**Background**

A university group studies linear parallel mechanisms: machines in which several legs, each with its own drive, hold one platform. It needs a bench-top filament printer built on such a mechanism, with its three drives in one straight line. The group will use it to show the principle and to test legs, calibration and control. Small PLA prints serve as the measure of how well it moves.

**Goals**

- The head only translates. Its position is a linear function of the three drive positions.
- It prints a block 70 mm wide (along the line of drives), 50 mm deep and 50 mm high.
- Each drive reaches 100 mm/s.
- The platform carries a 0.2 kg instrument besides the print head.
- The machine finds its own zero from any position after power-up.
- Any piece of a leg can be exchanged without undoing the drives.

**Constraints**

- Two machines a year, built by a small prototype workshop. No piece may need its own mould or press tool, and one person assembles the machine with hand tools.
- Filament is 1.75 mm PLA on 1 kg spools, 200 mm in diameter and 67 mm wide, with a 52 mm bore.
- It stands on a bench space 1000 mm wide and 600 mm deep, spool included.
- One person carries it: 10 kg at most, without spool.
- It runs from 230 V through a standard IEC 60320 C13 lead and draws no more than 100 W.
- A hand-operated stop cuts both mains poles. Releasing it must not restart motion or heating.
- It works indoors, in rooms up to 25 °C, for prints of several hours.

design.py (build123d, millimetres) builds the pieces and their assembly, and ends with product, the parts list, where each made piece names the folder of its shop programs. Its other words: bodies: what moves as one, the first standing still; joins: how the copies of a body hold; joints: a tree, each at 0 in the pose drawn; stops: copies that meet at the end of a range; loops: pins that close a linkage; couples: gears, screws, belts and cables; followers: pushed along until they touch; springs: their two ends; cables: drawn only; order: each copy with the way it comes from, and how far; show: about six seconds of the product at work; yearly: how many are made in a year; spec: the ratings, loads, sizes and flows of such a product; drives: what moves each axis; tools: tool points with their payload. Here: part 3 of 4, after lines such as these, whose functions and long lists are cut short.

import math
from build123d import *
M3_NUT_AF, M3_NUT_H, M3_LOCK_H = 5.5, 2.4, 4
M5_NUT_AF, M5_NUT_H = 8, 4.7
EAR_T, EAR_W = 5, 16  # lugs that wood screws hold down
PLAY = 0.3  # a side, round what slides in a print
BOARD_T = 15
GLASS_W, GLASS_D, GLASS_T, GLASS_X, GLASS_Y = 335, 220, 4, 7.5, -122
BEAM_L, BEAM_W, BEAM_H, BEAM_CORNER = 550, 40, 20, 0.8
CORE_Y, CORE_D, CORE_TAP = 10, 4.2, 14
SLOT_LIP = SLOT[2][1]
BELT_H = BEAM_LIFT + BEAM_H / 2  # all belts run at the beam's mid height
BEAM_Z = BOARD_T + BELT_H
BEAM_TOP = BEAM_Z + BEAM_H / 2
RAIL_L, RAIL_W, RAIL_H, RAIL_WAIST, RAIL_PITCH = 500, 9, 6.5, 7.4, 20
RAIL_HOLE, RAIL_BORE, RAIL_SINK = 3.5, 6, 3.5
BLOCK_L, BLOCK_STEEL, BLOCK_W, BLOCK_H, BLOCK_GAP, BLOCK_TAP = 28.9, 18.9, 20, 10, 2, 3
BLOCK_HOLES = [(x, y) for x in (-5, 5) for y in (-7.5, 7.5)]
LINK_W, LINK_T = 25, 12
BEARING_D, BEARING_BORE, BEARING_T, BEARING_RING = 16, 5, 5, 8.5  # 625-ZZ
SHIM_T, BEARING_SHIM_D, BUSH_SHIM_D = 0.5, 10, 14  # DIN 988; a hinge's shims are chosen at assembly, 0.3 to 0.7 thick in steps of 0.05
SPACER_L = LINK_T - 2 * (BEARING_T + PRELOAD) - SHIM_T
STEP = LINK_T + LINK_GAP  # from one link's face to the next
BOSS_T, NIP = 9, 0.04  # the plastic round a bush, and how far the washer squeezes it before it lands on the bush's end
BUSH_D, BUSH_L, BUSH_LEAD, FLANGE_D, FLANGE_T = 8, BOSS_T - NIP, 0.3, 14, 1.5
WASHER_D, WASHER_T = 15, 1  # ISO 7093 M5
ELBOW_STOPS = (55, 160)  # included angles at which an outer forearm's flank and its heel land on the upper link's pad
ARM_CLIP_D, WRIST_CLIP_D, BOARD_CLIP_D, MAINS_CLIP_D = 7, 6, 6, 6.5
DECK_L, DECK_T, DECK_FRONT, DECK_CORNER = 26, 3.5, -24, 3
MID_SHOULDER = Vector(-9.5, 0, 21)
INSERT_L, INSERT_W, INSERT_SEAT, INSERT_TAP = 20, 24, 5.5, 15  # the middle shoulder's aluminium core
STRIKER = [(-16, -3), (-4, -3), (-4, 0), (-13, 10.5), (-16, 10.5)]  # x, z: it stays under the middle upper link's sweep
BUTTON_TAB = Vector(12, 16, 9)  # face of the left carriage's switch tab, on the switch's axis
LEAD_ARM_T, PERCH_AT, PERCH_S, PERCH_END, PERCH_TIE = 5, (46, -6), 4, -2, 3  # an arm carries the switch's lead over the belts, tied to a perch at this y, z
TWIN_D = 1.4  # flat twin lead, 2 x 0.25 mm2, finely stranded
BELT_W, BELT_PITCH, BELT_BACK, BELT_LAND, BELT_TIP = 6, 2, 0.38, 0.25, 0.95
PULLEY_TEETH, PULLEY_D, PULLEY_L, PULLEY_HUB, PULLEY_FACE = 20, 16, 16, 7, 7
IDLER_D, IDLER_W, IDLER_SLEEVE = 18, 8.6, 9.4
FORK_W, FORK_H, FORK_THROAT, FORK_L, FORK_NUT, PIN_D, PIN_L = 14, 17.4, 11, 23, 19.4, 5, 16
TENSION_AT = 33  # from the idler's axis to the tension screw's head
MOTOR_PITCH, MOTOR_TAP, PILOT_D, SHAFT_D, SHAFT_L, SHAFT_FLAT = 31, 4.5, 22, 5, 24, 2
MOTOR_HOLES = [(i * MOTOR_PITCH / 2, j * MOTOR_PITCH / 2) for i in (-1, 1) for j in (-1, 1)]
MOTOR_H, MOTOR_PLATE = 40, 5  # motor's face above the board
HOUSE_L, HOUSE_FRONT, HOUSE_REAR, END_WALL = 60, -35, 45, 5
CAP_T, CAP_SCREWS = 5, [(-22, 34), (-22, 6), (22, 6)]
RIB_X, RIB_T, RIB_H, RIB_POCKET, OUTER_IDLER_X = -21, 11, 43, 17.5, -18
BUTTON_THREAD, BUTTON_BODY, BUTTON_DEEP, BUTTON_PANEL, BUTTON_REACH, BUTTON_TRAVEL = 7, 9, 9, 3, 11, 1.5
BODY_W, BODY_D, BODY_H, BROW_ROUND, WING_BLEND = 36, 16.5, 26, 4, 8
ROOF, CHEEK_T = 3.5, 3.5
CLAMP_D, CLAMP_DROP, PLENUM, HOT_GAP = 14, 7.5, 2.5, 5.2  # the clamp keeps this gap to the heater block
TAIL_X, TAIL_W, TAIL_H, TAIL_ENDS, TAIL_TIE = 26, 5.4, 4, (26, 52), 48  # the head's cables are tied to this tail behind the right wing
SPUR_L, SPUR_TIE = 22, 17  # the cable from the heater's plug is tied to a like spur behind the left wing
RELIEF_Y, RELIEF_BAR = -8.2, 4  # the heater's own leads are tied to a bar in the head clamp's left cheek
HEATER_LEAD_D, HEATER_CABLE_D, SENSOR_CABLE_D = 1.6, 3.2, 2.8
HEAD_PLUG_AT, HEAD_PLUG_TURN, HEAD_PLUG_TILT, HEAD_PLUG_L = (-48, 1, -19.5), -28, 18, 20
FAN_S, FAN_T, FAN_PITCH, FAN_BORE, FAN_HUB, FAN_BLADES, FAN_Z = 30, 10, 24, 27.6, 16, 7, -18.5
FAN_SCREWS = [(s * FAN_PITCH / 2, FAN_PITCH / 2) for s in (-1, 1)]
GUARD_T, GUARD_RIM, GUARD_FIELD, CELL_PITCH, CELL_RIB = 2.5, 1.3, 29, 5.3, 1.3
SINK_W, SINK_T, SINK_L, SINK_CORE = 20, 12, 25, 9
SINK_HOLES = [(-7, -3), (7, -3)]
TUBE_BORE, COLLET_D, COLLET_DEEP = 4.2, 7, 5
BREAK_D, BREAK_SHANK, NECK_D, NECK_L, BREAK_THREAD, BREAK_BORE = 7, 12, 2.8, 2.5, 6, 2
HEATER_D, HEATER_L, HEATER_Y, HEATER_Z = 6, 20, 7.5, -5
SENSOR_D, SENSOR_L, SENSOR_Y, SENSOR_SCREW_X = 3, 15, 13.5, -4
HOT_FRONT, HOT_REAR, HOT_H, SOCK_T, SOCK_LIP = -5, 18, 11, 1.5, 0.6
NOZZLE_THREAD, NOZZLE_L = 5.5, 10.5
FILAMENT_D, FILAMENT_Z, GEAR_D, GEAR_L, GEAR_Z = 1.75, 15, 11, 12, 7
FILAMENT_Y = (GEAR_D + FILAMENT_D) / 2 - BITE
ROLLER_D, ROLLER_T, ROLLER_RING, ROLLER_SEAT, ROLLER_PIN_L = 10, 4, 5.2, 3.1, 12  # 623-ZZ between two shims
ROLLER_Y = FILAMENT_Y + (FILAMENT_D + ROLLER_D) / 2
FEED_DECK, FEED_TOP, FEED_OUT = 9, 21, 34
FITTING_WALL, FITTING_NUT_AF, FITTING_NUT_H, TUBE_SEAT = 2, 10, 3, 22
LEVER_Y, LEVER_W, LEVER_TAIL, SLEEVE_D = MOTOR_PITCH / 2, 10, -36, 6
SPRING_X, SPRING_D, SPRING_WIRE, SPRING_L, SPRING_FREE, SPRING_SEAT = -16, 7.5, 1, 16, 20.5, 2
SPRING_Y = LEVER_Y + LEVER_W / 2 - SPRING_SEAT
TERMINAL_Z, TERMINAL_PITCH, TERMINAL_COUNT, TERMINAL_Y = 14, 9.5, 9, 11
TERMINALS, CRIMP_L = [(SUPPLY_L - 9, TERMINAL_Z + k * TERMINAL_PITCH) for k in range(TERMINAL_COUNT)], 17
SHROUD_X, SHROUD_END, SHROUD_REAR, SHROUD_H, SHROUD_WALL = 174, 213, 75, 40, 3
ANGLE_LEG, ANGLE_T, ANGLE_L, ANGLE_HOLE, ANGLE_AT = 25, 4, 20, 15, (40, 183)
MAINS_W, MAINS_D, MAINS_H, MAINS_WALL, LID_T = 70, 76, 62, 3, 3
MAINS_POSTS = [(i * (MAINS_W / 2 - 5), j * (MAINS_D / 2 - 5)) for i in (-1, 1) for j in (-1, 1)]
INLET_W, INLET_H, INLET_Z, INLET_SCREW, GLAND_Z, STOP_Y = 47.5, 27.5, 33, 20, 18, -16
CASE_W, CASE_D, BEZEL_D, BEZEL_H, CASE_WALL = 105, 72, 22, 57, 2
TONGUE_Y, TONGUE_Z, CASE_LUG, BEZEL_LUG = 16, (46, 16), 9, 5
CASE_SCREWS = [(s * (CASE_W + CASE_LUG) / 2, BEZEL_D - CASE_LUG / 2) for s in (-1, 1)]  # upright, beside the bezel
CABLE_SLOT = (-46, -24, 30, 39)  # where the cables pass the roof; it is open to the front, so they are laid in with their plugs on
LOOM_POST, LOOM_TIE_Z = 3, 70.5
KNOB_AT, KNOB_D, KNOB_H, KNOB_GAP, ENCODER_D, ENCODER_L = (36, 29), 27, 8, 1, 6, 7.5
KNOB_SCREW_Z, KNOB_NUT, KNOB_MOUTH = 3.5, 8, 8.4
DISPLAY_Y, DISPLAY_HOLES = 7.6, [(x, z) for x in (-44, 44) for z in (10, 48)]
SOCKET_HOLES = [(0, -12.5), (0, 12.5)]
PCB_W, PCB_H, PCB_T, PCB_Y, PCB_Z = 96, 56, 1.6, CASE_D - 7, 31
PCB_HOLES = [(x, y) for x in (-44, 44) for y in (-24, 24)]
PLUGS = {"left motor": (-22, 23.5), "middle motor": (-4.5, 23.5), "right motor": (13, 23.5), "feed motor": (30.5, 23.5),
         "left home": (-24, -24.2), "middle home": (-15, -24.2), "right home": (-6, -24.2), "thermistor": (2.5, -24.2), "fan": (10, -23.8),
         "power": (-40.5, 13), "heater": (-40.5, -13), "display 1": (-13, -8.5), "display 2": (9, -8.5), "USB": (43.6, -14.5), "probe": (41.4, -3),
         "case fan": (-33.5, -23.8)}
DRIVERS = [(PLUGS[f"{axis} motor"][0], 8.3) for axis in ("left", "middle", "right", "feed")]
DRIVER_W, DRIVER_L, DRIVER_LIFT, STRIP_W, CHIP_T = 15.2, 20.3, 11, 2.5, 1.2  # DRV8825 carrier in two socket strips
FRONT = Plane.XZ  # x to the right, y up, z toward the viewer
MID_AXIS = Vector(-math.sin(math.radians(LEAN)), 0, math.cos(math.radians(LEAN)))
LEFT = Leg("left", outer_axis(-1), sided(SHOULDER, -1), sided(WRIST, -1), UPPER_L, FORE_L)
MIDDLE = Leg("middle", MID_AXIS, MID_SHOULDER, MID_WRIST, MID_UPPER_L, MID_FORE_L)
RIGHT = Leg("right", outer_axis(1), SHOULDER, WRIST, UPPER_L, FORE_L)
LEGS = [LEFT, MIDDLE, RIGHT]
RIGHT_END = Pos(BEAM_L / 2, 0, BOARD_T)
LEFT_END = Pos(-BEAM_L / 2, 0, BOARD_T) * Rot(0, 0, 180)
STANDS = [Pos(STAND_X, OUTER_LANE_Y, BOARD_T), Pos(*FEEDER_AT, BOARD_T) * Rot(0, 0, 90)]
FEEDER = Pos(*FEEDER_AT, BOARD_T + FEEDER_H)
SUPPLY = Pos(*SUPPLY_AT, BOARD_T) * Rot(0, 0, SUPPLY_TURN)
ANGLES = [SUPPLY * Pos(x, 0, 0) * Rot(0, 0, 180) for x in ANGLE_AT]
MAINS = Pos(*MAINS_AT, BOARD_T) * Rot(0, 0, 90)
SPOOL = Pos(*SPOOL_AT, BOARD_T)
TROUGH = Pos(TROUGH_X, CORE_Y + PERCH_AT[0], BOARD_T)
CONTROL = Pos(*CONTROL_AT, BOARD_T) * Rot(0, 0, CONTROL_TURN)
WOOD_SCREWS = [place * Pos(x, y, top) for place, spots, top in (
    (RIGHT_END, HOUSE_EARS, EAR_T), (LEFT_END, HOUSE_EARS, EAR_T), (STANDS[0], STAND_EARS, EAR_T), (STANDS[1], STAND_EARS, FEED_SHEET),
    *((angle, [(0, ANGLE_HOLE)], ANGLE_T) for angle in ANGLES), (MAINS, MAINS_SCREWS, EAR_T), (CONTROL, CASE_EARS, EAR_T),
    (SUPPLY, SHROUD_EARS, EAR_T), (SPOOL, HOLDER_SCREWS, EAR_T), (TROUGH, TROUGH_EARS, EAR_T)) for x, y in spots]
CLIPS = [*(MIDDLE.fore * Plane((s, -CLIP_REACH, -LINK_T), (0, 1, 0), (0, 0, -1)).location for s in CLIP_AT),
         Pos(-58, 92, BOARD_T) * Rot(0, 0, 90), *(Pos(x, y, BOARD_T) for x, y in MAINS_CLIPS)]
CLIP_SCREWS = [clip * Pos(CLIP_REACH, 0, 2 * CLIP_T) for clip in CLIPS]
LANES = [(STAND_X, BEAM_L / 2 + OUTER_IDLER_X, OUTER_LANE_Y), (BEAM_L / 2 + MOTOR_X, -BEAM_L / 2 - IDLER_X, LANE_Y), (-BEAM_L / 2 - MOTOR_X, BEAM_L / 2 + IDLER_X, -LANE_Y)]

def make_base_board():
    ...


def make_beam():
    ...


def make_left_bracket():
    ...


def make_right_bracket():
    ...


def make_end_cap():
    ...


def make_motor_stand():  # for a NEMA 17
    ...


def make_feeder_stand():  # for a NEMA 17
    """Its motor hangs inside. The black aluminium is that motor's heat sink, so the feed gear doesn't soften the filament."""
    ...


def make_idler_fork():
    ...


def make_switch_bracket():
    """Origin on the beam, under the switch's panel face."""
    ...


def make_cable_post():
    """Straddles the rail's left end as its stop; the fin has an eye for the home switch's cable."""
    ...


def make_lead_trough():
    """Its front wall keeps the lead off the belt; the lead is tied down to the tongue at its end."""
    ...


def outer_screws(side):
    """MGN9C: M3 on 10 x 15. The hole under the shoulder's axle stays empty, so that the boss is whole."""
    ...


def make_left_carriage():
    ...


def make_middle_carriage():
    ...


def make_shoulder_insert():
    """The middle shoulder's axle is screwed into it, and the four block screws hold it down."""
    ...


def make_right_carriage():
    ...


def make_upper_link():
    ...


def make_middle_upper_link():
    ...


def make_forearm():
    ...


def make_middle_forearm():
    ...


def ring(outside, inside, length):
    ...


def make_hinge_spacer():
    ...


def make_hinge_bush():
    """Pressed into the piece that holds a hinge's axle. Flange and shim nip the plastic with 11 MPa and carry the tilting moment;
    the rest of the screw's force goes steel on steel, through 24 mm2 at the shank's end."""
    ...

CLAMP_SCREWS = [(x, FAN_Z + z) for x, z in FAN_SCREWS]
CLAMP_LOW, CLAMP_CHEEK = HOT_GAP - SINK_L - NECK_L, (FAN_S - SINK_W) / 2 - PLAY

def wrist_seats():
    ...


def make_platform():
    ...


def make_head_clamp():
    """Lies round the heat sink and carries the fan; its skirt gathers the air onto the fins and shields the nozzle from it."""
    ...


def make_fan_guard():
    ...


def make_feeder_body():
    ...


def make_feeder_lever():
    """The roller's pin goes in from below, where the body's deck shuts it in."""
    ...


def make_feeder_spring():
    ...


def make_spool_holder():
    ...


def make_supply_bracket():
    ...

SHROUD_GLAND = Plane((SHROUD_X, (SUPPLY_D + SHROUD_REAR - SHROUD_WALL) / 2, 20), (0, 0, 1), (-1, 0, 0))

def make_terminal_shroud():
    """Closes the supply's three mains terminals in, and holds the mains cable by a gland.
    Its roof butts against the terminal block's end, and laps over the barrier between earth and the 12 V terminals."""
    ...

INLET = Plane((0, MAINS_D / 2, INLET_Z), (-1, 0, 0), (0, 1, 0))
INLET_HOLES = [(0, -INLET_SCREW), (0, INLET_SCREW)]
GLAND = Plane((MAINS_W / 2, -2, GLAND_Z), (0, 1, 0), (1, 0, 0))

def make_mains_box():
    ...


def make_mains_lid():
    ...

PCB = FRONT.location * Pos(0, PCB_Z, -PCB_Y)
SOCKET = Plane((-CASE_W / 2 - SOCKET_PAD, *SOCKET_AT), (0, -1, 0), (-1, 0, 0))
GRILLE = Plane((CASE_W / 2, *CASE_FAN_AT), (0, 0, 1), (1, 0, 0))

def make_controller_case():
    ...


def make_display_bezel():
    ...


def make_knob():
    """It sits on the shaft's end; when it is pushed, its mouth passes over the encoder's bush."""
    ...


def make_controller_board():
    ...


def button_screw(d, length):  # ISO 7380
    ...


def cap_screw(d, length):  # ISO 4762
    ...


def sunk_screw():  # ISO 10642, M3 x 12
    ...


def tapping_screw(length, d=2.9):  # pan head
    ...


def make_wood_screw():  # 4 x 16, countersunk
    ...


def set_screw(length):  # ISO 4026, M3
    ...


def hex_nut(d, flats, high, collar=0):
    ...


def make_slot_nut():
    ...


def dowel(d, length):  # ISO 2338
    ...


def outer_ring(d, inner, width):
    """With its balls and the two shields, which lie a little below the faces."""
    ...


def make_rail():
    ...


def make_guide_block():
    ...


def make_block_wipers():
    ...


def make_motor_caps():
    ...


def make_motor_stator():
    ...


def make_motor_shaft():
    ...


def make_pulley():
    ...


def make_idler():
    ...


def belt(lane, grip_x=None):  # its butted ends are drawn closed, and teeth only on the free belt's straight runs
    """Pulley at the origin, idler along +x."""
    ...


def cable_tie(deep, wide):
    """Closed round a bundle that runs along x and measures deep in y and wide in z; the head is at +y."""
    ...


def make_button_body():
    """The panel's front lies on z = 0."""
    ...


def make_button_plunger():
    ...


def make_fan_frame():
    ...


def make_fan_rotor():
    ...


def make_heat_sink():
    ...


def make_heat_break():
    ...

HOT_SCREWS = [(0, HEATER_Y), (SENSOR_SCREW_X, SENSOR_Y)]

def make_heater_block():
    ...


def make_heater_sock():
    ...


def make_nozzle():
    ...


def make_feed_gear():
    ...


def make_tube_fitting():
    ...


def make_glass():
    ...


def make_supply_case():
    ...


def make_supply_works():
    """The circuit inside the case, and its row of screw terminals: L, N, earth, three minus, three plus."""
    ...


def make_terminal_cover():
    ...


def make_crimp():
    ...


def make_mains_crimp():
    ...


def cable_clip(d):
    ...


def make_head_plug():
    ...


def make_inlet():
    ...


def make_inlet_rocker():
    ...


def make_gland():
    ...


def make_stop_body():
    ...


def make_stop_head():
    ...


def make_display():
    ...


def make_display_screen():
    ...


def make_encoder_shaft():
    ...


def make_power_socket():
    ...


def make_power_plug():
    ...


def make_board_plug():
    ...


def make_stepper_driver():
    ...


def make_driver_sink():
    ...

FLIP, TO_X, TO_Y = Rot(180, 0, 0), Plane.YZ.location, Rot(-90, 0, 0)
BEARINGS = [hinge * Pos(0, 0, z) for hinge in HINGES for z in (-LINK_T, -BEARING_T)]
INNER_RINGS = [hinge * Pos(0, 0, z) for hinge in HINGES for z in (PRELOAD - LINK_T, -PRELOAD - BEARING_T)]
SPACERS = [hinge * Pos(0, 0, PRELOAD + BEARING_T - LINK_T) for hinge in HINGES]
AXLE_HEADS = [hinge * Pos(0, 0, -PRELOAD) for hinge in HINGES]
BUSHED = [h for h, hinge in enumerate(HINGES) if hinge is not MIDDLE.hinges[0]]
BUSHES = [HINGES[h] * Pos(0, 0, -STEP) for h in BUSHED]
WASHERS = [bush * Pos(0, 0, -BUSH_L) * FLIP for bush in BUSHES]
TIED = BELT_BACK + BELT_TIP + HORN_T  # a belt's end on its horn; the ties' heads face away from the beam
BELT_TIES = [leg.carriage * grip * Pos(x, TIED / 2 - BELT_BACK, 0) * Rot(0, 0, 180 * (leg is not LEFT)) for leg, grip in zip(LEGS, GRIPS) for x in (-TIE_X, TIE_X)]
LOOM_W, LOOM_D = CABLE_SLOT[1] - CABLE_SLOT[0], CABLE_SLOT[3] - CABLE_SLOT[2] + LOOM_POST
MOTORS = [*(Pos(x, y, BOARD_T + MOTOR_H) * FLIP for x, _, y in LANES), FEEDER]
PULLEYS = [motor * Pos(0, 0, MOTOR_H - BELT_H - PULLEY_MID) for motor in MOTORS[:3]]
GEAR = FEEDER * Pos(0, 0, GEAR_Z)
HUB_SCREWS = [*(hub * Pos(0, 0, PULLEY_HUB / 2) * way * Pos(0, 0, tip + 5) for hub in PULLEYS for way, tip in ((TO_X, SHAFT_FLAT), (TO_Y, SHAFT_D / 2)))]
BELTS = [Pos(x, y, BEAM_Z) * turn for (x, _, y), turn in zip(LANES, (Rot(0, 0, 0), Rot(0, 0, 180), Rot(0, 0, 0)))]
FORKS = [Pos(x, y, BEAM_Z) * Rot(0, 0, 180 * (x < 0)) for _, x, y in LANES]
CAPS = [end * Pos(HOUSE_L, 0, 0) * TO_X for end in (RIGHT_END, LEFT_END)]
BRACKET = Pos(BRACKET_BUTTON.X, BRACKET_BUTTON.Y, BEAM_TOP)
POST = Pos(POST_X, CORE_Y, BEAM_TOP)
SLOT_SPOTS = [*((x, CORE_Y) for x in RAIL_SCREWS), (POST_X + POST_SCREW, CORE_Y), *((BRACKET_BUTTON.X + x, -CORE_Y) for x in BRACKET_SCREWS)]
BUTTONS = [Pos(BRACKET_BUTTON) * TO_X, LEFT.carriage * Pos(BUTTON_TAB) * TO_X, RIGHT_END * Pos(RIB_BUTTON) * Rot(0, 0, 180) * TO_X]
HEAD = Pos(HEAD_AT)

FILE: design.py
FAN = HEAD * FRONT.location * Pos(0, FAN_Z, CLAMP_D)
THROAT = HEAD * Pos(0, 0, -SINK_L)
HOT = THROAT * Pos(0, 0, -NECK_L)
NOZZLE = HOT * Pos(0, 0, -BREAK_THREAD)
ROLLER = FEEDER * Pos(0, ROLLER_Y, FILAMENT_Z - ROLLER_T / 2)
PIVOT = FEEDER * Pos(*MOTOR_HOLES[-1], FEED_DECK)
SPRING = FEEDER * Pos(SPRING_X, SPRING_Y, FILAMENT_Z) * TO_Y
OUTLET = FEEDER * Pos(FEED_OUT, FILAMENT_Y, FILAMENT_Z) * TO_X
CRIMPS = [SUPPLY * Pos(x, TERMINAL_Y - 0.5, z) * TO_Y for x, z in TERMINALS[:3] + TERMINALS[5:7]]
HEAD_PLUG = HEAD * Pos(HEAD_PLUG_AT) * Rot(0, 0, HEAD_PLUG_TURN) * Rot(0, HEAD_PLUG_TILT, 0)
# Where leads are tied down: on the lead's middle, x along it
RELIEF = HEAD * Pos(-(FAN_S + HEATER_LEAD_D) / 2, RELIEF_Y, CLAMP_LOW + RELIEF_BAR / 2) * Rot(0, 0, 90)
SPUR = HEAD * wrist_seats()[0].location * Pos(-SPUR_TIE, -(BODY_H + HEATER_CABLE_D) / 2, TAIL_W / 2 - BOSS_T) * TO_Y
PERCH = LEFT.carriage * Pos(PERCH_TIE, *PERCH_AT) * Pos(0, 0, (PERCH_S + TWIN_D) / 2)
TROUGH_GRIP = TROUGH * Pos(0, 0, EAR_T + TWIN_D / 2)
LID = MAINS * Pos(0, 0, MAINS_H)
STOP = LID * Pos(0, STOP_Y, LID_T)
GLANDS = [MAINS * GLAND.location, SUPPLY * SHROUD_GLAND.location]
ENCODER = CONTROL * FRONT.location * Pos(*KNOB_AT) * Rot(0, 0, 180)
ON_BOARD = CONTROL * PCB * Pos(0, 0, PCB_T)
CASE_FAN = CONTROL * GRILLE.location * Pos(0, 0, -CASE_WALL - FAN_T)

if __name__ == "__main__":
    def copies(piece, places):
        return [place * piece for place in places]

    assembly = Compound(children=[
        Location() * make_base_board(),  # Base board-1
        Pos(GLASS_X, GLASS_Y, BOARD_T) * make_glass(),  # Glass-1
        Pos(0, 0, BEAM_Z) * make_beam(),  # Beam-1
        Pos(0, CORE_Y, BEAM_TOP) * make_rail(),  # Rail-1
        *copies(make_slot_nut(), [Pos(x, y, BEAM_TOP - SLOT_LIP) for x, y in SLOT_SPOTS]),  # Slot nut
        *copies(cap_screw(3, 8), [Pos(x, y, BEAM_TOP + RAIL_H - RAIL_SINK) for x, y in SLOT_SPOTS]),  # Slot screw
        RIGHT_END * make_right_bracket(),  # Right bracket-1
        LEFT_END * make_left_bracket(),  # Left bracket-1
        *copies(cap_screw(5, 16), [end * Pos(END_WALL, y, BELT_H) * TO_X for end in (RIGHT_END, LEFT_END) for y in (-CORE_Y, CORE_Y)]),  # Beam screw
        *copies(make_end_cap(), CAPS),  # End cap
        *copies(tapping_screw(13), [*(cap * Pos(x, y, CAP_T) for cap in CAPS for x, y in CAP_SCREWS), *(LID * Pos(x, y, LID_T) for x, y in MAINS_POSTS)]),  # Cover screw
        STANDS[0] * make_motor_stand(),  # Motor stand-1
        STANDS[1] * make_feeder_stand(),  # Feeder stand-1
        *copies(make_wood_screw(), WOOD_SCREWS),  # Wood screw
        BRACKET * make_switch_bracket(),  # Switch bracket-1
        POST * make_cable_post(),  # Cable post-1
        TROUGH * make_lead_trough(),  # Lead trough-1
        *copies(cable_tie(PERCH_S, PERCH_S + TWIN_D), [grip * Pos(0, 0, -PERCH_S / 2) for grip in (PERCH, TROUGH_GRIP)]),  # Switch lead tie
        *copies(make_button_body(), BUTTONS),  # Home switch
        *copies(make_button_plunger(), BUTTONS),  # Switch plunger
        *copies(hex_nut(BUTTON_THREAD, 10, 2), BUTTONS),  # Switch nut

        *copies(make_motor_caps(), MOTORS),  # Motor
        *copies(make_motor_stator(), MOTORS),  # Motor stator
        *copies(make_motor_shaft(), MOTORS),  # Motor shaft

        *copies(cap_screw(3, 8), [motor * Pos(x, y, MOTOR_PLATE) for motor in MOTORS[:3] for x, y in MOTOR_HOLES]),  # Motor screw
        *copies(make_pulley(), PULLEYS),  # Pulley
        *copies(set_screw(5), HUB_SCREWS),  # Pulley screw
        *copies(make_idler_fork(), FORKS),  # Idler fork
        *copies(make_idler(), FORKS),  # Idler
        *copies(ring(7, PIN_D, IDLER_SLEEVE), [fork * Pos(0, 0, -IDLER_SLEEVE / 2) for fork in FORKS]),  # Idler race
        *copies(dowel(PIN_D, PIN_L), [fork * Pos(0, 0, -PIN_L / 2) for fork in FORKS]),  # Idler pin
        *copies(cap_screw(3, 20), [fork * Pos(TENSION_AT, 0, 0) * TO_X for fork in FORKS]),  # Tension screw
        *copies(hex_nut(3, M3_NUT_AF, M3_NUT_H, M3_LOCK_H - M3_NUT_H), [fork * Pos(FORK_NUT, 0, 0) * Rot(0, -90, 0) for fork in FORKS]),  # Tension nut
        BELTS[0] * belt(LANES[0], LEFT.x),  # Left belt-1
        BELTS[1] * belt(LANES[1]),  # Middle belt-1
        BELTS[2] * belt(LANES[2]),  # Right belt-1
        *copies(cable_tie(TIED, BELT_W), BELT_TIES),  # Belt tie

        *copies(make_guide_block(), [leg.carriage * Pos(0, 0, -BLOCK_H) for leg in LEGS]),  # Guide block
        *copies(make_block_wipers(), [leg.carriage * Pos(0, 0, -BLOCK_H) for leg in LEGS]),  # Block wipers
        LEFT.carriage * make_left_carriage(),  # Left carriage-1
        MIDDLE.carriage * make_middle_carriage(),  # Middle carriage-1
        RIGHT.carriage * make_right_carriage(),  # Right carriage-1
        *copies(button_screw(3, 6), [leg.carriage * Pos(x, y, DECK_T) for leg, side in ((LEFT, -1), (RIGHT, 1)) for x, y in outer_screws(side)]),  # Block screw
        MIDDLE.carriage * make_shoulder_insert(),  # Shoulder insert-1
        *copies(button_screw(3, 8), [MIDDLE.carriage * Pos(x, y, INSERT_SEAT) for x, y in BLOCK_HOLES]),  # Insert screw
        *copies(make_upper_link(), [LEFT.upper, RIGHT.upper]),  # Upper link
        MIDDLE.upper * make_middle_upper_link(),  # Middle upper link-1
        *copies(make_forearm(), [LEFT.fore, RIGHT.fore]),  # Forearm
        MIDDLE.fore * make_middle_forearm(),  # Middle forearm-1
        *copies(outer_ring(BEARING_D, BEARING_RING, BEARING_T), BEARINGS),  # Bearing outer
        *copies(ring(BEARING_RING, BEARING_BORE, BEARING_T), INNER_RINGS),  # Bearing inner
        *copies(make_hinge_spacer(), SPACERS),  # Hinge spacer
        *copies(ring(BEARING_SHIM_D, BEARING_BORE + 0.1, SHIM_T), [spacer * Pos(0, 0, SPACER_L) for spacer in SPACERS]),  # Bearing shim
        *copies(make_hinge_bush(), BUSHES),  # Hinge bush
        *copies(ring(BUSH_SHIM_D, BUSH_D + 0.1, SHIM_T), [bush * Pos(0, 0, -BUSH_L) for bush in BUSHES]),  # Bush shim
        *copies(button_screw(5, 30), AXLE_HEADS[::6]),  # Shoulder screw
        AXLE_HEADS[3] * button_screw(5, 20),  # Middle shoulder screw-1
        AXLE_HEADS[1] * button_screw(5, 30),  # Left elbow screw-1
        *copies(button_screw(5, 45), AXLE_HEADS[4::3]),  # Elbow screw
        *copies(button_screw(5, 30), AXLE_HEADS[2::3]),  # Wrist screw
        *copies(ring(WASHER_D, 5.3, WASHER_T), WASHERS),  # Hinge washer
        *copies(hex_nut(5, M5_NUT_AF, M5_NUT_H, 1.5), [washer * Pos(0, 0, WASHER_T) for washer in WASHERS]),  # Lock nut

        HEAD * make_platform(),  # Platform-1
        HEAD * make_head_clamp(),  # Head clamp-1
        *copies(ring(4, 3, -6), [HEAD * FRONT.location * Pos(x, z, -SINK_T / 2) for x, z in CLAMP_SCREWS + SINK_HOLES]),  # Clamp insert
        FAN * make_fan_frame(),  # Fan-1
        FAN * make_fan_rotor(),  # Fan rotor-1
        FAN * Pos(0, 0, FAN_T) * make_fan_guard(),  # Fan guard-1
        *copies(cap_screw(3, 40), [FAN * Pos(x, y, FAN_T + GUARD_T) for x, y in FAN_SCREWS]),  # Fan screw
        HEAD * make_heat_sink(),  # Heat sink-1
        *copies(cap_screw(3, 18), [HEAD * FRONT.location * Pos(x, z, SINK_T / 2) for x, z in SINK_HOLES]),  # Sink screw
        HEAD * Pos(0, 0, -COLLET_DEEP) * ring(COLLET_D, 4.1, COLLET_DEEP + ROOF),  # Tube collet-1
        THROAT * make_heat_break(),  # Heat break-1
        HOT * make_heater_block(),  # Heater block-1
        HOT * make_heater_sock(),  # Heater sock-1
        NOZZLE * make_nozzle(),  # Nozzle-1
        HOT * Pos(-HEATER_L / 2, HEATER_Y, HEATER_Z) * TO_X * dowel(HEATER_D - 0.04, HEATER_L),  # Heater-1
        HOT * Pos(-HEATER_L / 2, SENSOR_Y, HEATER_Z) * TO_X * dowel(SENSOR_D, SENSOR_L),  # Thermistor-1
        HEAD_PLUG * make_head_plug(),  # Head plug-1
        HEAD * Pos(TAIL_X, TAIL_TIE, (TAIL_H - BODY_H) / 2) * Rot(0, 0, -90) * cable_tie(TAIL_W, TAIL_H + 2 * HEATER_CABLE_D),  # Lead tie-1
        RELIEF * Pos(0, -CLAMP_CHEEK / 2, 0) * cable_tie(CLAMP_CHEEK + HEATER_LEAD_D, RELIEF_BAR),  # Relief tie-1
        SPUR * Pos(0, 0, TAIL_H / 2) * cable_tie(TAIL_W, TAIL_H + HEATER_CABLE_D),  # Plug tie-1
        HOT * Pos(*HOT_SCREWS[1], HEATER_Z - SENSOR_D / 2 - 4) * FLIP * set_screw(4),  # Set screw-1
        HOT * Pos(*HOT_SCREWS[0], HEATER_Z - (HEATER_D - 0.04) / 2 - 3) * FLIP * set_screw(3),  # Heater screw-1
        CLIPS[0] * cable_clip(ARM_CLIP_D),  # Forearm clip-1
        CLIPS[1] * cable_clip(WRIST_CLIP_D),  # Wrist clip-1
        CLIPS[2] * cable_clip(BOARD_CLIP_D),  # Board clip-1
        *copies(cable_clip(MAINS_CLIP_D), CLIPS[3:]),  # Mains clip
        *copies(tapping_screw(9.5), CLIP_SCREWS[:2]),  # Forearm clip screw
        *copies(tapping_screw(16), CLIP_SCREWS[2:]),  # Board clip screw

        FEEDER * make_feeder_body(),  # Feeder body-1
        FEEDER * make_feeder_lever(),  # Feeder lever-1
        SPRING * make_feeder_spring(),  # Feeder spring-1
        GEAR * make_feed_gear(),  # Feed gear-1
        GEAR * Pos(SHAFT_FLAT + 3, 0, PULLEY_HUB / 2) * TO_X * set_screw(3),  # Gear screw-1
        ROLLER * outer_ring(ROLLER_D, ROLLER_RING, ROLLER_T),  # Roller outer-1
        ROLLER * ring(ROLLER_RING, 3, ROLLER_T),  # Roller inner-1
        FEEDER * Pos(0, ROLLER_Y, FEED_DECK + PLAY) * dowel(3, ROLLER_PIN_L),  # Roller pin-1
        *copies(ring(6, 3.1, SHIM_T), [ROLLER * Pos(0, 0, z) for z in (-SHIM_T, ROLLER_T)]),  # Roller shim
        PIVOT * ring(SLEEVE_D, 3.2, FEED_TOP - FEED_DECK),  # Lever sleeve-1
        PIVOT * Pos(0, 0, FEED_TOP - FEED_DECK) * ring(7, 3.2, 0.5),  # Lever washer-1
        PIVOT * Pos(0, 0, FEED_TOP - FEED_DECK + 0.5) * cap_screw(3, 25),  # Lever screw-1
        *copies(sunk_screw(), [FEEDER * Pos(x, y, FEED_DECK) for x, y in MOTOR_HOLES[:-1]]),  # Feeder screw
        OUTLET * Pos(0, 0, -FITTING_WALL - FITTING_NUT_H) * Rot(0, 0, 90) * hex_nut(6, FITTING_NUT_AF, FITTING_NUT_H),  # Fitting nut-1
        OUTLET * make_tube_fitting(),  # Tube fitting-1
        OUTLET * Pos(0, 0, -110) * dowel(FILAMENT_D, 110),  # Filament-1
        SPOOL * make_spool_holder(),  # Spool holder-1

        SUPPLY * make_supply_case(),  # Supply-1
        SUPPLY * make_supply_works(),  # Supply works-1
        *copies(make_mains_crimp(), CRIMPS[:3]),  # Mains crimp terminal
        *copies(make_crimp(), CRIMPS[3:]),  # Crimp terminal
        *copies(button_screw(3, 6), [crimp * Pos(0, 0, 1) for crimp in CRIMPS]),  # Terminal screw
        SUPPLY * make_terminal_cover(),  # Terminal cover-1
        SUPPLY * make_terminal_shroud(),  # Terminal shroud-1
        *copies(make_supply_bracket(), ANGLES),  # Supply bracket
        *copies(button_screw(4, 8), [angle * Pos(0, ANGLE_T, ANGLE_HOLE) * TO_Y for angle in ANGLES]),  # Supply screw
        MAINS * make_mains_box(),  # Mains box-1
        LID * make_mains_lid(),  # Mains lid-1
        MAINS * INLET.location * make_inlet(),  # Mains inlet-1
        MAINS * INLET.location * make_inlet_rocker(),  # Inlet rocker-1
        *copies(sunk_screw(), [MAINS * INLET.location * Pos(x, y, 3) for x, y in INLET_HOLES]),  # Inlet screw
        *copies(hex_nut(3, M3_NUT_AF, M3_NUT_H), [MAINS * INLET.location * Pos(x, y, -MAINS_WALL) * FLIP for x, y in INLET_HOLES]),  # Inlet nut
        *copies(make_gland(), GLANDS),  # Gland
        *copies(hex_nut(12, 17, 4), [gland * Pos(0, 0, -wall) * FLIP for gland, wall in zip(GLANDS, (MAINS_WALL, SHROUD_WALL))]),  # Gland nut
        STOP * make_stop_body(),  # Stop button-1
        STOP * make_stop_head(),  # Stop head-1
        STOP * Pos(0, 0, -LID_T) * ring(20, 16, -4),  # Stop nut-1

        CONTROL * make_controller_case(),  # Controller case-1
        CONTROL * make_display_bezel(),  # Display bezel-1
        CONTROL * PCB * make_controller_board(),  # Controller board-1
        *copies(make_stepper_driver(), [ON_BOARD * Pos(x, y) for x, y in DRIVERS]),  # Stepper driver
        *copies(make_driver_sink(), [ON_BOARD * Pos(x, y, DRIVER_LIFT + PCB_T + CHIP_T) for x, y in DRIVERS]),  # Driver sink
        ON_BOARD * Pos(*PLUGS["heater"]) * make_board_plug(),  # Board plug-1
        CASE_FAN * make_fan_frame(),  # Fan-2
        CASE_FAN * make_fan_rotor(),  # Fan rotor-2
        *copies(button_screw(3, 16), [CASE_FAN * Pos(x, y, FAN_T + CASE_WALL) for x, y in FAN_SCREWS]),  # Case fan screw
        *copies(hex_nut(3, M3_NUT_AF, M3_NUT_H), [CASE_FAN * Pos(x, y) * FLIP for x, y in FAN_SCREWS]),  # Case fan nut
        CONTROL * make_display(),  # Display-1
        CONTROL * make_display_screen(),  # Display screen-1
        ENCODER * make_encoder_shaft(),  # Encoder shaft-1
        ENCODER * Pos(0, 0, KNOB_GAP) * make_knob(),  # Knob-1
        *copies(tapping_screw(6.5, 2.2), [CONTROL * PCB * Pos(x, y, PCB_T) for x, y in PCB_HOLES]),  # Case screw
        *copies(tapping_screw(6.5, 2.2), [CONTROL * Pos(x, DISPLAY_Y + PCB_T, z) * TO_Y for x, z in DISPLAY_HOLES]),  # Case screw
        *copies(tapping_screw(6.5, 2.2), [CONTROL * SOCKET.location * Pos(x, y, 2) for x, y in SOCKET_HOLES]),  # Case screw
        ENCODER * Pos(0, ENCODER_D / 4 + 10, KNOB_GAP + KNOB_SCREW_Z) * TO_Y * set_screw(10),  # Knob screw-1
        ENCODER * Pos(0, KNOB_NUT - M3_NUT_H, KNOB_GAP + KNOB_SCREW_Z) * TO_Y * Rot(0, 0, 90) * hex_nut(3, M3_NUT_AF, M3_NUT_H),  # Knob nut-1
        *copies(tapping_screw(13), [CONTROL * Pos(x, y, CASE_LUG + BEZEL_LUG) for x, y in CASE_SCREWS]),  # Cover screw
        CONTROL * Pos(CABLE_SLOT[0] + LOOM_W / 2, CABLE_SLOT[2] + LOOM_D / 2, LOOM_TIE_Z) * Rot(0, 90, 0) * cable_tie(LOOM_D, LOOM_W),  # Loom tie-1
        CONTROL * SOCKET.location * make_power_socket(),  # Power socket-1
        CONTROL * SOCKET.location * make_power_plug(),  # Power plug-1
    ])


# ======== The product
def named(piece, *numbers):
    return [f"{piece}-{n}" for n in numbers]


def run(piece, first, last):
    return named(piece, *range(first, last + 1))


def at(place, x=0, y=0, z=0):
    return list((place * Pos(x, y, z)).position)


def way(place, x=0, y=0, z=1):
    return list((place * Pos(x, y, z)).position - place.position)


def thread(male, d, start, end, pitch=None):
    return {"male": male, "d": d, "pitch": pitch or {3: 0.5, 4: 0.7, 5: 0.8, 6: 1}[d], "from": list(start), "to": list(end)}


def made(name, material, finish, **more):
    return {name: {"folder": name.lower().replace(" ", "_"), "material": material, "finish": finish, **more}}


def unit(title, material, finish, grams, *threads, **more):
    return {"bought": title, "material": material, "finish": finish, "grams": grams, **({"threads": list(threads)} if threads else {}), **more}


def put(names, direction=None, travel=40, **more):
    return {"put": [names] if isinstance(names, str) else names, **({"from": list(direction), "travel": travel} if direction else {}), **more}


def group(name, *steps):
    return {"group": name, "steps": list(steps)}


def cable(d, finish, *through):
    return {"d": d, "finish": finish, "through": [list(point) if isinstance(point[0], str) else ["frame", list(point)] for point in through]}


ORANGE, WHITE, GREY = "#ff6a4d plastic", "#eeeeea plastic", "#8b8d92 plastic"
UP, DOWN, EAST, WEST, NORTH, SOUTH = (0, 0, 1), (0, 0, -1), (1, 0, 0), (-1, 0, 0), (0, 1, 0), (0, -1, 0)
GUIDE = "profile rail MGN9, 500 long, with three carriages MGN9C, 1.86 kN"
STEPPER = "hybrid stepper motor 17HS4401, NEMA 17, 40 long, 1.5 A, 0.42 N m"
IDLER = "idler pulley GT2, 20 teeth, 6 mm belt, bore 5, on ball bearings"
BUTTON = "panel push button switch 7 mm, momentary, normally closed, 1 A"
FAN_UNIT = "fan 3010 with brushless motor, 12 V 0.8 W, 7 m3/h"
SUPPLY_UNIT = "enclosed power supply 230 V to 12 V 240 W, 20 A, 205 x 110 x 50"
INLET_UNIT = "power entry module IEC 60320 C14 with two-pole switch and 3.15 A fuse, 250 V"
STOP_UNIT = "emergency stop button 16 mm, 30 mm head, twist release, 2 NC, 250 V 5 A"
DISPLAY_UNIT = "display module Mini12864, 128 x 64, with rotary encoder and SD socket, 5 V"
HOT_END = "hot end for 1.75 mm filament, CR-10 mount, with polished heat break set in thermal paste, block and tube collet"

PIECES = {
    **made("Base board", "plywood", "pine"),
    **made("Beam", "aluminium 6063-T6", "#1e2029 anodised",
           threads=[thread(False, 5, (e * BEAM_L / 2, y, 0), (e * (BEAM_L / 2 - CORE_TAP), y, 0)) for e in (-1, 1) for y in (-CORE_Y, CORE_Y)]),
    **{k: v for name in ("Right bracket", "Left bracket", "Motor stand", "Feeder body") for k, v in made(name, "ABS", WHITE).items()},  # the motors warm these
    **made("Feeder stand", "aluminium 5052-H32", "#1e2029 anodised"),
    **{k: v for name in ("End cap", "Lead trough", "Idler fork", "Left carriage", "Middle carriage", "Spool holder", "Controller case", "Display bezel")
       for k, v in made(name, "PETG", WHITE).items()},
    **{k: v for name in ("Switch bracket", "Right carriage", "Upper link", "Middle upper link", "Forearm", "Middle forearm", "Feeder lever", "Knob")
       for k, v in made(name, "PETG", ORANGE).items()},
    **made("Platform", "ABS", WHITE), **made("Head clamp", "ABS", WHITE), **made("Fan guard", "PETG", GREY), **made("Cable post", "PETG", GREY),
    **made("Mains box", "ABS V0", "black plastic"), **made("Mains lid", "ABS V0", "yellow plastic"), **made("Terminal shroud", "ABS V0", "black plastic"),
    **made("Hinge spacer", "aluminium 6061-T6", "aluminium"), **made("Hinge bush", "free-cutting steel 11SMnPb30", "blackened steel"),
    **made("Shoulder insert", "aluminium 6061-T6", "aluminium", threads=[thread(False, 5, MID_SHOULDER - MID_AXIS * LINK_T, MID_SHOULDER - MID_AXIS * (STEP + 8))]),
    **made("Feeder spring", "spring steel", "spring steel"),
    **made("Supply bracket", "aluminium 6063-T6", "#1e2029 anodised"),
    **made("Controller board", "FR4", "green"),
    "Glass": unit("float glass print plate 335 x 220 x 4, on adhesive tape", "glass", "clear", 737),
    "Rail": unit(GUIDE, "bearing steel", "stainless steel", 190),
    "Guide block": unit(GUIDE, "bearing steel", "ground steel", 15.6, *(thread(False, 3, (x, y, BLOCK_H), (x, y, BLOCK_H - BLOCK_TAP)) for x, y in BLOCK_HOLES)),
    "Block wipers": unit(GUIDE, "pom", "#a3262a plastic", 0.4),
    "Slot nut": unit("hammer nut for profile 20, slot 6, M3, steel", "mild steel", "zinc steel", 1.4, thread(False, 3, (0, 0, 1.3), (0, 0, -3.1))),
    "Home switch": unit(BUTTON, "brass", "nickel", 3, thread(True, BUTTON_THREAD, (0, 0, -BUTTON_PANEL), (0, 0, 5), 0.75)),
    "Switch plunger": unit(BUTTON, "pom", "red plastic", 0.3),
    "Switch nut": unit(BUTTON, "brass", "nickel", 0.8, thread(False, BUTTON_THREAD, (0, 0, 0), (0, 0, 2), 0.75)),
    "Motor": unit(STEPPER, "die-cast aluminium", "aluminium", 53.2, *(thread(False, 3, (x, y, 0), (x, y, -MOTOR_TAP)) for x, y in MOTOR_HOLES)),
    "Motor stator": unit(STEPPER, "laminated steel", "black paint", 222.6),
    "Motor shaft": unit(STEPPER, "stainless steel 303", "ground steel", 4.1),
    "Pulley": unit("timing pulley GT2, 20 teeth, 6 mm belt, bore 5", "aluminium 6061", "aluminium", 6,
                   thread(False, 3, (SHAFT_D / 2, 0, PULLEY_HUB / 2), (PULLEY_D / 2, 0, PULLEY_HUB / 2)), thread(False, 3, (0, SHAFT_D / 2, PULLEY_HUB / 2), (0, PULLEY_D / 2, PULLEY_HUB / 2))),
    "Idler": unit(IDLER, "aluminium 6061", "aluminium", 4), "Idler race": unit(IDLER, "bearing steel", "ground steel", 1.4),
    **{f"{side} belt": unit(f"timing belt GT2, 2 mm pitch, 6 wide, open, {2 * abs(b - a) + PULLEY_TEETH * BELT_PITCH:g} long", "rubber", colour, 9, flexible=True)
       for side, (a, b, _), colour in zip(("Left", "Middle", "Right"), LANES, ("white rubber", "black rubber", "black rubber"))},
    **{name: unit("cable tie 2.5 x 100, nylon, 80 N", "pa6", "white plastic", 0.2, flexible=True)
       for name in ("Belt tie", "Lead tie", "Loom tie", "Switch lead tie", "Plug tie")},
    "Relief tie": unit("cable tie 2.5 x 100, stabilised nylon for 105 C, 80 N", "pa6", "black plastic", 0.2, flexible=True),
    "Hinge washer": unit("large or penny washer ISO7093 M5, 15 x 1, zinc steel", "mild steel", "zinc steel", 1.2),
    "Fan": unit(FAN_UNIT, "pbt, glass-filled", "black plastic", 5.2), "Fan rotor": unit(FAN_UNIT, "pbt, glass-filled", "black plastic", 3.6),
    "Heat sink": unit(HOT_END, "aluminium 6061", "aluminium", 8.6, thread(False, BREAK_D, (0, 0, -SINK_L), (0, 0, BREAK_SHANK - SINK_L), 1)),
    "Heat break": unit(HOT_END, "stainless steel 303", "stainless steel", 4.6,
                       thread(True, BREAK_D, (0, 0, 0), (0, 0, BREAK_SHANK), 1), thread(True, 6, (0, 0, -NECK_L), (0, 0, -NECK_L - BREAK_THREAD))),
    "Heater block": unit(HOT_END, "aluminium 6061", "aluminium", 10.8,
                         thread(False, 6, (0, 0, 0), (0, 0, -HOT_H)), *(thread(False, 3, (x, y, -HOT_H), (x, y, HEATER_Z)) for x, y in HOT_SCREWS)),
    "Tube collet": unit(HOT_END, "brass", "nickel", 1.5),
    "Heater sock": unit("silicone sock for a hot end's block, 300 C", "silicone", "black rubber", 2.6),
    "Nozzle": unit("printer nozzle M6, 0.4 mm, for 1.75 mm filament", "brass", "brass", 2.2, thread(True, 6, (0, 0, 0), (0, 0, -NOZZLE_THREAD))),
    "Heater": unit("cartridge heater 6 x 20, 12 V 40 W", "stainless steel 304", "stainless steel", 2.6),
    "Thermistor": unit("thermistor cartridge 3 x 15, NTC 100k", "brass", "brass", 0.7),
    "Feed gear": unit("filament drive gear 11 x 12, bore 5", "brass", "brass", 7, thread(False, 3, (SHAFT_D / 2, 0, PULLEY_HUB / 2), (GEAR_D / 2, 0, PULLEY_HUB / 2))),
    "Lever sleeve": unit("round spacer M3 x 12, bore 3.2, outside 6, aluminium", "aluminium 6061", "aluminium", 0.7),
    "Tube fitting": unit("push-in fitting PC4-M6, 4 mm tube, straight, bored through", "brass", "nickel", 8, thread(True, 6, (0, 0, 0), (0, 0, -5))),
    "Filament": unit("PLA filament 1.75", "PLA", "blue plastic", 0.3, flexible=True),
    "Supply": unit(SUPPLY_UNIT, "aluminium", "aluminium", 240, *(thread(False, 4, (x, 0, ANGLE_HOLE), (x, 5, ANGLE_HOLE)) for x in ANGLE_AT)),
    "Supply works": unit(SUPPLY_UNIT, "pbt", "black plastic", 460, *(thread(False, 3, (x, TERMINAL_Y - 0.5, z), (x, TERMINAL_Y - 7, z)) for x, z in TERMINALS)),
    "Terminal cover": unit(SUPPLY_UNIT, "pc", "clear", 1.5),
    "Head plug": unit("inline plug and socket, 2 poles, keyed, 5 A", "pa6", "black plastic", 1.6),
    "Crimp terminal": unit("insulated ring terminal M3, 1.5 mm2", "copper", "#7a2226 plastic", 0.7),
    "Mains crimp terminal": unit("insulated ring terminal M3, 0.75 mm2, angled", "copper", "#7a2226 plastic", 0.7),
    **{name: unit(f"P-clip for a {d} mm cable bundle, nylon, 3.2 mm hole", "pa6", "white plastic", 0.7)
       for name, d in (("Forearm clip", ARM_CLIP_D), ("Wrist clip", WRIST_CLIP_D), ("Board clip", BOARD_CLIP_D), ("Mains clip", MAINS_CLIP_D))},
    "Roller shim": unit("shim ring 3 x 6 x 0.5, steel, DIN 988", "mild steel", "steel", 0.1),
    "Bearing shim": unit("shim ring 5 x 10 x 0.5, steel, DIN 988", "mild steel", "steel", 0.23),
    "Bush shim": unit("shim ring 8 x 14 x 0.5, steel, DIN 988", "mild steel", "steel", 0.4),
    "Stepper driver": unit("driver module DRV8825, 15.2 x 20.3, in two 8-way socket strips", "FR4", "#5a2d82 plastic", 3),
    "Driver sink": unit("heat sink 9 x 9 x 12, aluminium, with thermal adhesive tape", "aluminium 6063", "aluminium", 1.3),
    "Board plug": unit("board socket XT30UPB with its plug, keyed, 15 A", "pa6", "yellow plastic", 2),
    "Mains inlet": unit(INLET_UNIT, "pa6", "black plastic", 28), "Inlet rocker": unit(INLET_UNIT, "pc", "red plastic", 1.5),
    "Stop button": unit(STOP_UNIT, "pa6", "black plastic", 10, thread(True, 16, (0, 0, 0), (0, 0, -10), 1)),
    "Stop head": unit(STOP_UNIT, "pa6", "red plastic", 6), "Stop nut": unit(STOP_UNIT, "pa6", "grey plastic", 1.5, thread(False, 16, (0, 0, 0), (0, 0, -4), 1)),
    "Gland nut": unit("lock nut for cable gland M12 x 1.5", "pa6", "grey plastic", 0.7, thread(False, 12, (0, 0, 0), (0, 0, 4), 1.5)),
    "Display": unit(DISPLAY_UNIT, "FR4", "black plastic", 36), "Display screen": unit(DISPLAY_UNIT, "glass", "#1c5c3e plastic", 3),
    "Encoder shaft": unit(DISPLAY_UNIT, "zinc", "steel", 2),
    "Power socket": unit("panel socket XT60, keyed, 30 A", "pa6", "black plastic", 4), "Power plug": unit("angled plug XT60, keyed, 30 A", "pa6", "black plastic", 7),
    **{name: {"bought": size} for name, size in {
        "Beam screw": "ISO4762 M5x16", "Cover screw": "TAPPING 2.9x13", "Case screw": "TAPPING 2.2x6.5", "Wood screw": "WOOD 4x16",
        "Motor screw": "ISO4762 M3x8", "Pulley screw": "ISO4026 M3x5", "Idler pin": "ISO2338 5x16", "Tension screw": "ISO4762 M3x20", "Tension nut": "ISO10511 M3",
        "Block screw": "ISO7380 M3x6", "Bearing outer": "BEARING 625", "Bearing inner": "BEARING 625", "Lock nut": "ISO7040 M5", "Insert screw": "ISO7380 M3x8",
        "Sink screw": "ISO4762 M3x18", "Case fan screw": "ISO7380 M3x16", "Case fan nut": "ISO4032 M3",
        "Clamp insert": "INSERT M3x6", "Fitting nut": "ISO4035 M6", "Set screw": "ISO4026 M3x4", "Gear screw": "ISO4026 M3x3", "Roller outer": "BEARING 623", "Roller inner": "BEARING 623",
        "Heater screw": "ISO4026 M3x3", "Knob screw": "ISO4026 M3x10", "Knob nut": "ISO4032 M3", "Forearm clip screw": "TAPPING 2.9x9.5", "Board clip screw": "TAPPING 2.9x16",
        "Roller pin": "ISO2338 3x12", "Lever washer": "ISO7089 M3", "Lever screw": "ISO4762 M3x25", "Feeder screw": "ISO10642 M3x12", "Supply screw": "ISO7380 M4x8",
        "Inlet screw": "ISO10642 M3x12", "Inlet nut": "ISO4032 M3", "Gland": "GLAND M12"}.items()},
    "Terminal screw": {"bought": "ISO7380 M3x6"},  # they come with the supply; only those in use are drawn
    **{name: {"bought": size, "finish": "stainless steel"} for name, size in {
        "Shoulder screw": "ISO7380 M5x30", "Middle shoulder screw": "ISO7380 M5x20", "Elbow screw": "ISO7380 M5x45", "Left elbow screw": "ISO7380 M5x30",
        "Wrist screw": "ISO7380 M5x30", "Fan screw": "ISO4762 M3x40", "Slot screw": "ISO4762 M3x8"}.items()},
}

# ---- The copies of each leg: left, middle, right
CARRIAGES = ["Left carriage-1", "Middle carriage-1", "Right carriage-1"]
UPPERS = ["Upper link-1", "Middle upper link-1", "Upper link-2"]
FORES = ["Forearm-1", "Middle forearm-1", "Forearm-2"]
BELT_NAMES = ["Left belt-1", "Middle belt-1", "Right belt-1"]
AXLES = ["Shoulder screw-1", "Left elbow screw-1", "Wrist screw-1", "Middle shoulder screw-1", "Elbow screw-1", "Wrist screw-2", "Shoulder screw-2", "Elbow screw-2", "Wrist screw-3"]
BLOCK_SCREWS = [run("Block screw", 1, 3), run("Insert screw", 1, 4), run("Block screw", 4, 6)]


def outer_rings(h):
    return run("Bearing outer", 2 * h + 1, 2 * h + 2)


def anchor(h):
    """What holds the axle of hinge h: bush, shim, washer and nut, or the middle shoulder's insert."""
    return [f"{piece}-{BUSHED.index(h) + 1}" for piece in ("Hinge bush", "Bush shim", "Hinge washer", "Lock nut")] if h in BUSHED else ["Shoulder insert-1"]


def axle_stack(h):
    return [AXLES[h], *anchor(h), f"Hinge spacer-{h + 1}", f"Bearing shim-{h + 1}", *run("Bearing inner", 2 * h + 1, 2 * h + 2)]


def motor(n):
    return [f"Motor-{n}", f"Motor stator-{n}", f"Motor shaft-{n}"]


def switch(n):
    return [f"Home switch-{n}", f"Switch plunger-{n}"]


BODIES = {"frame": ["Base board-1"]}
JOINTS, COUPLES, DRIVES = [], [], []
LEFT_HOME, RIGHT_HOME = -50, 61  # where these slides have pressed their switches
MIDDLE_HOME = round(LEFT.x + BUTTON_TAB.X + BUTTON_REACH - BUTTON_TRAVEL - MIDDLE.x - STRIKER[0][0], 1)  # counted from the left slide, which carries that switch
FIRST_LAYER = BOARD_T + GLASS_T + 0.3 - at(NOZZLE, z=-NOZZLE_L)[2]
WORK_FRONT, WORK_REAR, WORK_TOP = -25, 35, 15  # the room for a print, from the pose; in x it ends at the two fixed switches


def slides_for(x, y, z):
    """Each carriage keeps its distance from the head along its leg's hinges."""
    return [round(Vector(x, y, z).dot(leg.axis) / leg.axis.X, 1) for leg in LEGS]


# The controller limits the head to that room, and never runs a slide alone from end to end. The ranges are the rail that each carriage uses
# while the head runs along the room's rear edge, all three moving together; the middle one's begins at its switch
_, LOWEST, SPREAD = slides_for(0, -WORK_REAR, FIRST_LAYER)
SLIDES = [{"range": [LEFT_HOME, RIGHT_HOME + 2 * SPREAD]},
          {"range": [LEFT_HOME + MIDDLE_HOME, RIGHT_HOME + SPREAD + LOWEST], "after": {"left slide": LEFT_HOME, "right slide": -45}},
          {"range": [LEFT_HOME - 2 * SPREAD, RIGHT_HOME]}]

# The outer elbows' stops keep those legs from straightening, and the middle leg off supply and controller. The other hinges swing only as far as the closed legs let them.
ELBOWS = {leg.name: sorted(round(sense * (stop - leg.opening), 1) for stop in ELBOW_STOPS) for leg, sense in ((LEFT, 1), (RIGHT, -1))}
STRIKERS = [UPPERS[0], *CARRIAGES[1:]]  # what presses each home switch
for k, leg in enumerate(LEGS):
    n, side, axis = k + 1, leg.name, list(leg.axis)
    BODIES[f"{side} carriage"] = [CARRIAGES[k], f"Guide block-{n}", f"Block wipers-{n}", *BLOCK_SCREWS[k], *run("Belt tie", 2 * k + 1, 2 * n), *axle_stack(3 * k)]
    BODIES[f"{side} upper link"] = [UPPERS[k], *outer_rings(3 * k), *outer_rings(3 * k + 1)]
    BODIES[f"{side} forearm"] = [FORES[k], *axle_stack(3 * k + 1), *outer_rings(3 * k + 2)]
    BODIES[f"{side} pulley"] = [f"Motor shaft-{n}", f"Pulley-{n}", *run("Pulley screw", 2 * k + 1, 2 * n)]
    BODIES[f"{side} idler"] = [f"Idler-{n}"]
    BODIES[f"{side} plunger"] = [f"Switch plunger-{n}"]
    JOINTS += [{"name": f"{side} slide", "type": "slide", "on": "frame", "moves": f"{side} carriage", "at": at(leg.carriage), "axis": EAST, **SLIDES[k]},
               {"name": f"{side} shoulder", "type": "hinge", "on": f"{side} carriage", "moves": f"{side} upper link", "at": at(leg.hinges[0], z=-LINK_T / 2), "axis": axis},
               {"name": f"{side} elbow", "type": "hinge", "on": f"{side} upper link", "moves": f"{side} forearm", "at": at(leg.hinges[1], z=-LINK_T / 2), "axis": axis,
                **({"range": ELBOWS[side]} if side in ELBOWS else {})},
               {"name": f"{side} pulley", "type": "hinge", "on": "frame", "moves": f"{side} pulley", "at": at(MOTORS[k]), "axis": UP},
               {"name": f"{side} idler", "type": "hinge", "on": "frame", "moves": f"{side} idler", "at": at(FORKS[k]), "axis": UP},
               {"name": f"{side} home", "type": "slide", "on": "left carriage" if leg is MIDDLE else "frame", "moves": f"{side} plunger", "at": at(BUTTONS[k]),
                "axis": way(BUTTONS[k], z=-1), "range": [0, BUTTON_TRAVEL]}]
    COUPLES += [{"follows": f"{side} pulley", "drive": f"{side} slide", "ratio": (-1 if leg is MIDDLE else 1) * 360 / (PULLEY_TEETH * BELT_PITCH),
                 "between": [f"Pulley-{n}", CARRIAGES[k]], "belt": BELT_NAMES[k]},
                {"follows": f"{side} idler", "drive": f"{side} pulley", "between": [f"Idler-{n}", f"Pulley-{n}"], "belt": BELT_NAMES[k]}]
    # Microstepping at 1.5 A peak gives 0.3 N m, or 47 N on a pitch radius of 6.37 mm; the belt's working pull is 26 N
    DRIVES.append({"joint": f"{side} slide", "by": [f"Motor-{n}", f"Motor shaft-{n}"], "rated": 26, "peak": 47, "speed": 100})
BODIES["left carriage"] += ["Home switch-2", "Switch nut-2", "Switch lead tie-1"]
BODIES["middle forearm"] += ["Forearm clip-1", "Wrist clip-1", *run("Forearm clip screw", 1, 2)]
BODIES.update({
    # The head plug hangs beside the platform on short leads, between the tie on the head clamp and the tie on the spur
    "platform": ["Platform-1", "Head clamp-1", *run("Clamp insert", 1, 4), "Fan-1", "Fan guard-1", *run("Fan screw", 1, 2), "Heat sink-1", "Tube collet-1", "Heat break-1",
                 "Heater block-1", "Nozzle-1", "Heater-1", "Thermistor-1", "Head plug-1", "Set screw-1", "Heater screw-1", "Heater sock-1", *run("Sink screw", 1, 2), "Lead tie-1",
                 "Relief tie-1", "Plug tie-1", *axle_stack(2), *axle_stack(5), *axle_stack(8)],
    "fan rotor": ["Fan rotor-1"], "case fan rotor": ["Fan rotor-2"], "feed gear": ["Motor shaft-4", "Feed gear-1", "Gear screw-1"],
    "feeder lever": ["Feeder lever-1", "Roller pin-1", "Roller inner-1", *run("Roller shim", 1, 2)], "feed roller": ["Roller outer-1"], "filament": ["Filament-1"],
    "knob": ["Encoder shaft-1", "Knob-1", "Knob screw-1", "Knob nut-1"], "stop head": ["Stop head-1"]})
JOINTS += [{"name": "left wrist", "type": "hinge", "on": "left forearm", "moves": "platform", "at": at(LEFT.hinges[2], z=-LINK_T / 2), "axis": list(LEFT.axis)},
           {"name": "fan", "type": "hinge", "on": "platform", "moves": "fan rotor", "at": at(FAN, z=FAN_T / 2), "axis": SOUTH},
           {"name": "case fan", "type": "hinge", "on": "frame", "moves": "case fan rotor", "at": at(CASE_FAN, z=FAN_T / 2), "axis": way(CASE_FAN)},
           {"name": "feed", "type": "hinge", "on": "frame", "moves": "feed gear", "at": at(FEEDER), "axis": DOWN},
           {"name": "feeder lever", "type": "hinge", "on": "frame", "moves": "feeder lever", "at": at(PIVOT, z=6), "axis": DOWN, "range": [0, 8]},
           {"name": "feed roller", "type": "hinge", "on": "feeder lever", "moves": "feed roller", "at": at(ROLLER, z=ROLLER_T / 2), "axis": UP},
           # The filament runs on without end, from a spool on its holder to the nozzle; only the length in the feeder is drawn
           {"name": "filament", "type": "slide", "on": "frame", "moves": "filament", "at": at(OUTLET), "axis": EAST, "range": [-20, 65], "comes_out": True},
           {"name": "knob", "type": "hinge", "on": "frame", "moves": "knob", "at": at(ENCODER), "axis": way(ENCODER)},
           {"name": "emergency stop", "type": "slide", "on": "frame", "moves": "stop head", "at": at(STOP), "axis": DOWN, "range": [0, 4]}]
COUPLES += [{"follows": "filament", "drive": "feed", "between": ["Filament-1", "Feed gear-1"], "friction": True},
            {"follows": "feed roller", "drive": "filament", "between": ["Roller outer-1", "Filament-1"], "friction": True}]
DRIVES += [{"joint": "feed", "by": ["Motor-4", "Motor shaft-4"], "rated": 0.2, "peak": 0.3, "speed": 420},
           *({"joint": fan, "by": [f"Fan-{n}", f"Fan rotor-{n}"], "rated": 0.0002, "peak": 0.0004, "speed": 51000} for n, fan in enumerate(("fan", "case fan"), 1))]


# ---- Order of assembly. Screws of pulleys, feed gear, motors, guide blocks and the middle shoulder go in with a thread lock that suits plastics.
def bearing_steps(h):
    """The shoulder and the pair's end play are gauged, and the shim is taken 0.01 to 0.06 thinner than would just leave no play: 150 N at most, or 5 MPa on the shoulder."""
    axis, first = LEGS[h // 3].axis, 2 * h + 1
    return [put([f"Bearing outer-{first}", f"Bearing inner-{first}"], -axis, 15), put(f"Hinge spacer-{h + 1}", axis, 15), put(f"Bearing shim-{h + 1}", axis, 15),
            put([f"Bearing outer-{first + 1}", f"Bearing inner-{first + 1}"], axis, 15)]


def motor_group(n):
    return group(f"motor {n}", put(motor(n)), put(f"Pulley-{n}", DOWN), put(f"Pulley screw-{2 * n - 1}", EAST, 15), put(f"Pulley screw-{2 * n}", SOUTH, 15))


def motor_steps(n):
    return [put(f"@motor {n}", UP), put(run("Motor screw", 4 * n - 3, 4 * n), DOWN, 55)]


def switch_steps(n):
    body = put(switch(n), path=[[BUTTON_REACH + RIB_T + PLAY, 0, 0], [0, 40, 0]]) if n == 3 else put(switch(n), WEST)
    return [body, put(f"Switch nut-{n}", way(BUTTONS[n - 1]), 15)]


def carriage_steps(k):
    """The carriage's skirt is held against the block while the screws are tightened."""
    leg, (front, *others) = LEGS[k], BLOCK_SCREWS[k]
    if leg is MIDDLE:
        return [put("Shoulder insert-1", UP), put(BLOCK_SCREWS[k], UP)]
    return [put(front, path=[[0, 0, 6.2], [math.copysign(15, leg.axis.X), 0, 0]]), put(others, UP), put(anchor(3 * k)[0], leg.axis, 15), *(switch_steps(2) if leg is LEFT else [])]


def axle_steps(h):
    """The bush's shim is chosen to stand 0.01 to 0.06 proud of the bush's end. The screw is tightened to 3 N m: 3 kN, 120 MPa on that end and on the spacer."""
    axis = LEGS[h // 3].axis
    return [put(AXLES[h], axis, 50), *(put(name, -axis, 25 if h % 3 == 1 else 10) for name in anchor(h)[1:])]


ORDER = [motor_group(n) for n in (1, 2, 3)]
for k, leg in enumerate(LEGS):
    n = k + 1
    ORDER += [group(f"carriage {n}", put([f"Guide block-{n}", f"Block wipers-{n}"]), put(CARRIAGES[k], EAST), *carriage_steps(k)),
              group(f"fork {n}", put(f"Idler fork-{n}"), put(f"Tension nut-{n}", UP, 15), put([f"Idler-{n}", f"Idler race-{n}"], way(FORKS[k], -1, 0, 0), 20), put(f"Idler pin-{n}", UP, 20)),
              group(f"upper link {n}", put(UPPERS[k]), *bearing_steps(3 * k), *bearing_steps(3 * k + 1)),
              group(f"forearm {n}", put(FORES[k]), *bearing_steps(3 * k + 2), put(anchor(3 * k + 1)[0], leg.axis, 15))]
ORDER += [
    group("right end", put("Right bracket-1"), *switch_steps(3)),
    group("left drive", put("Motor stand-1"), *motor_steps(1)),
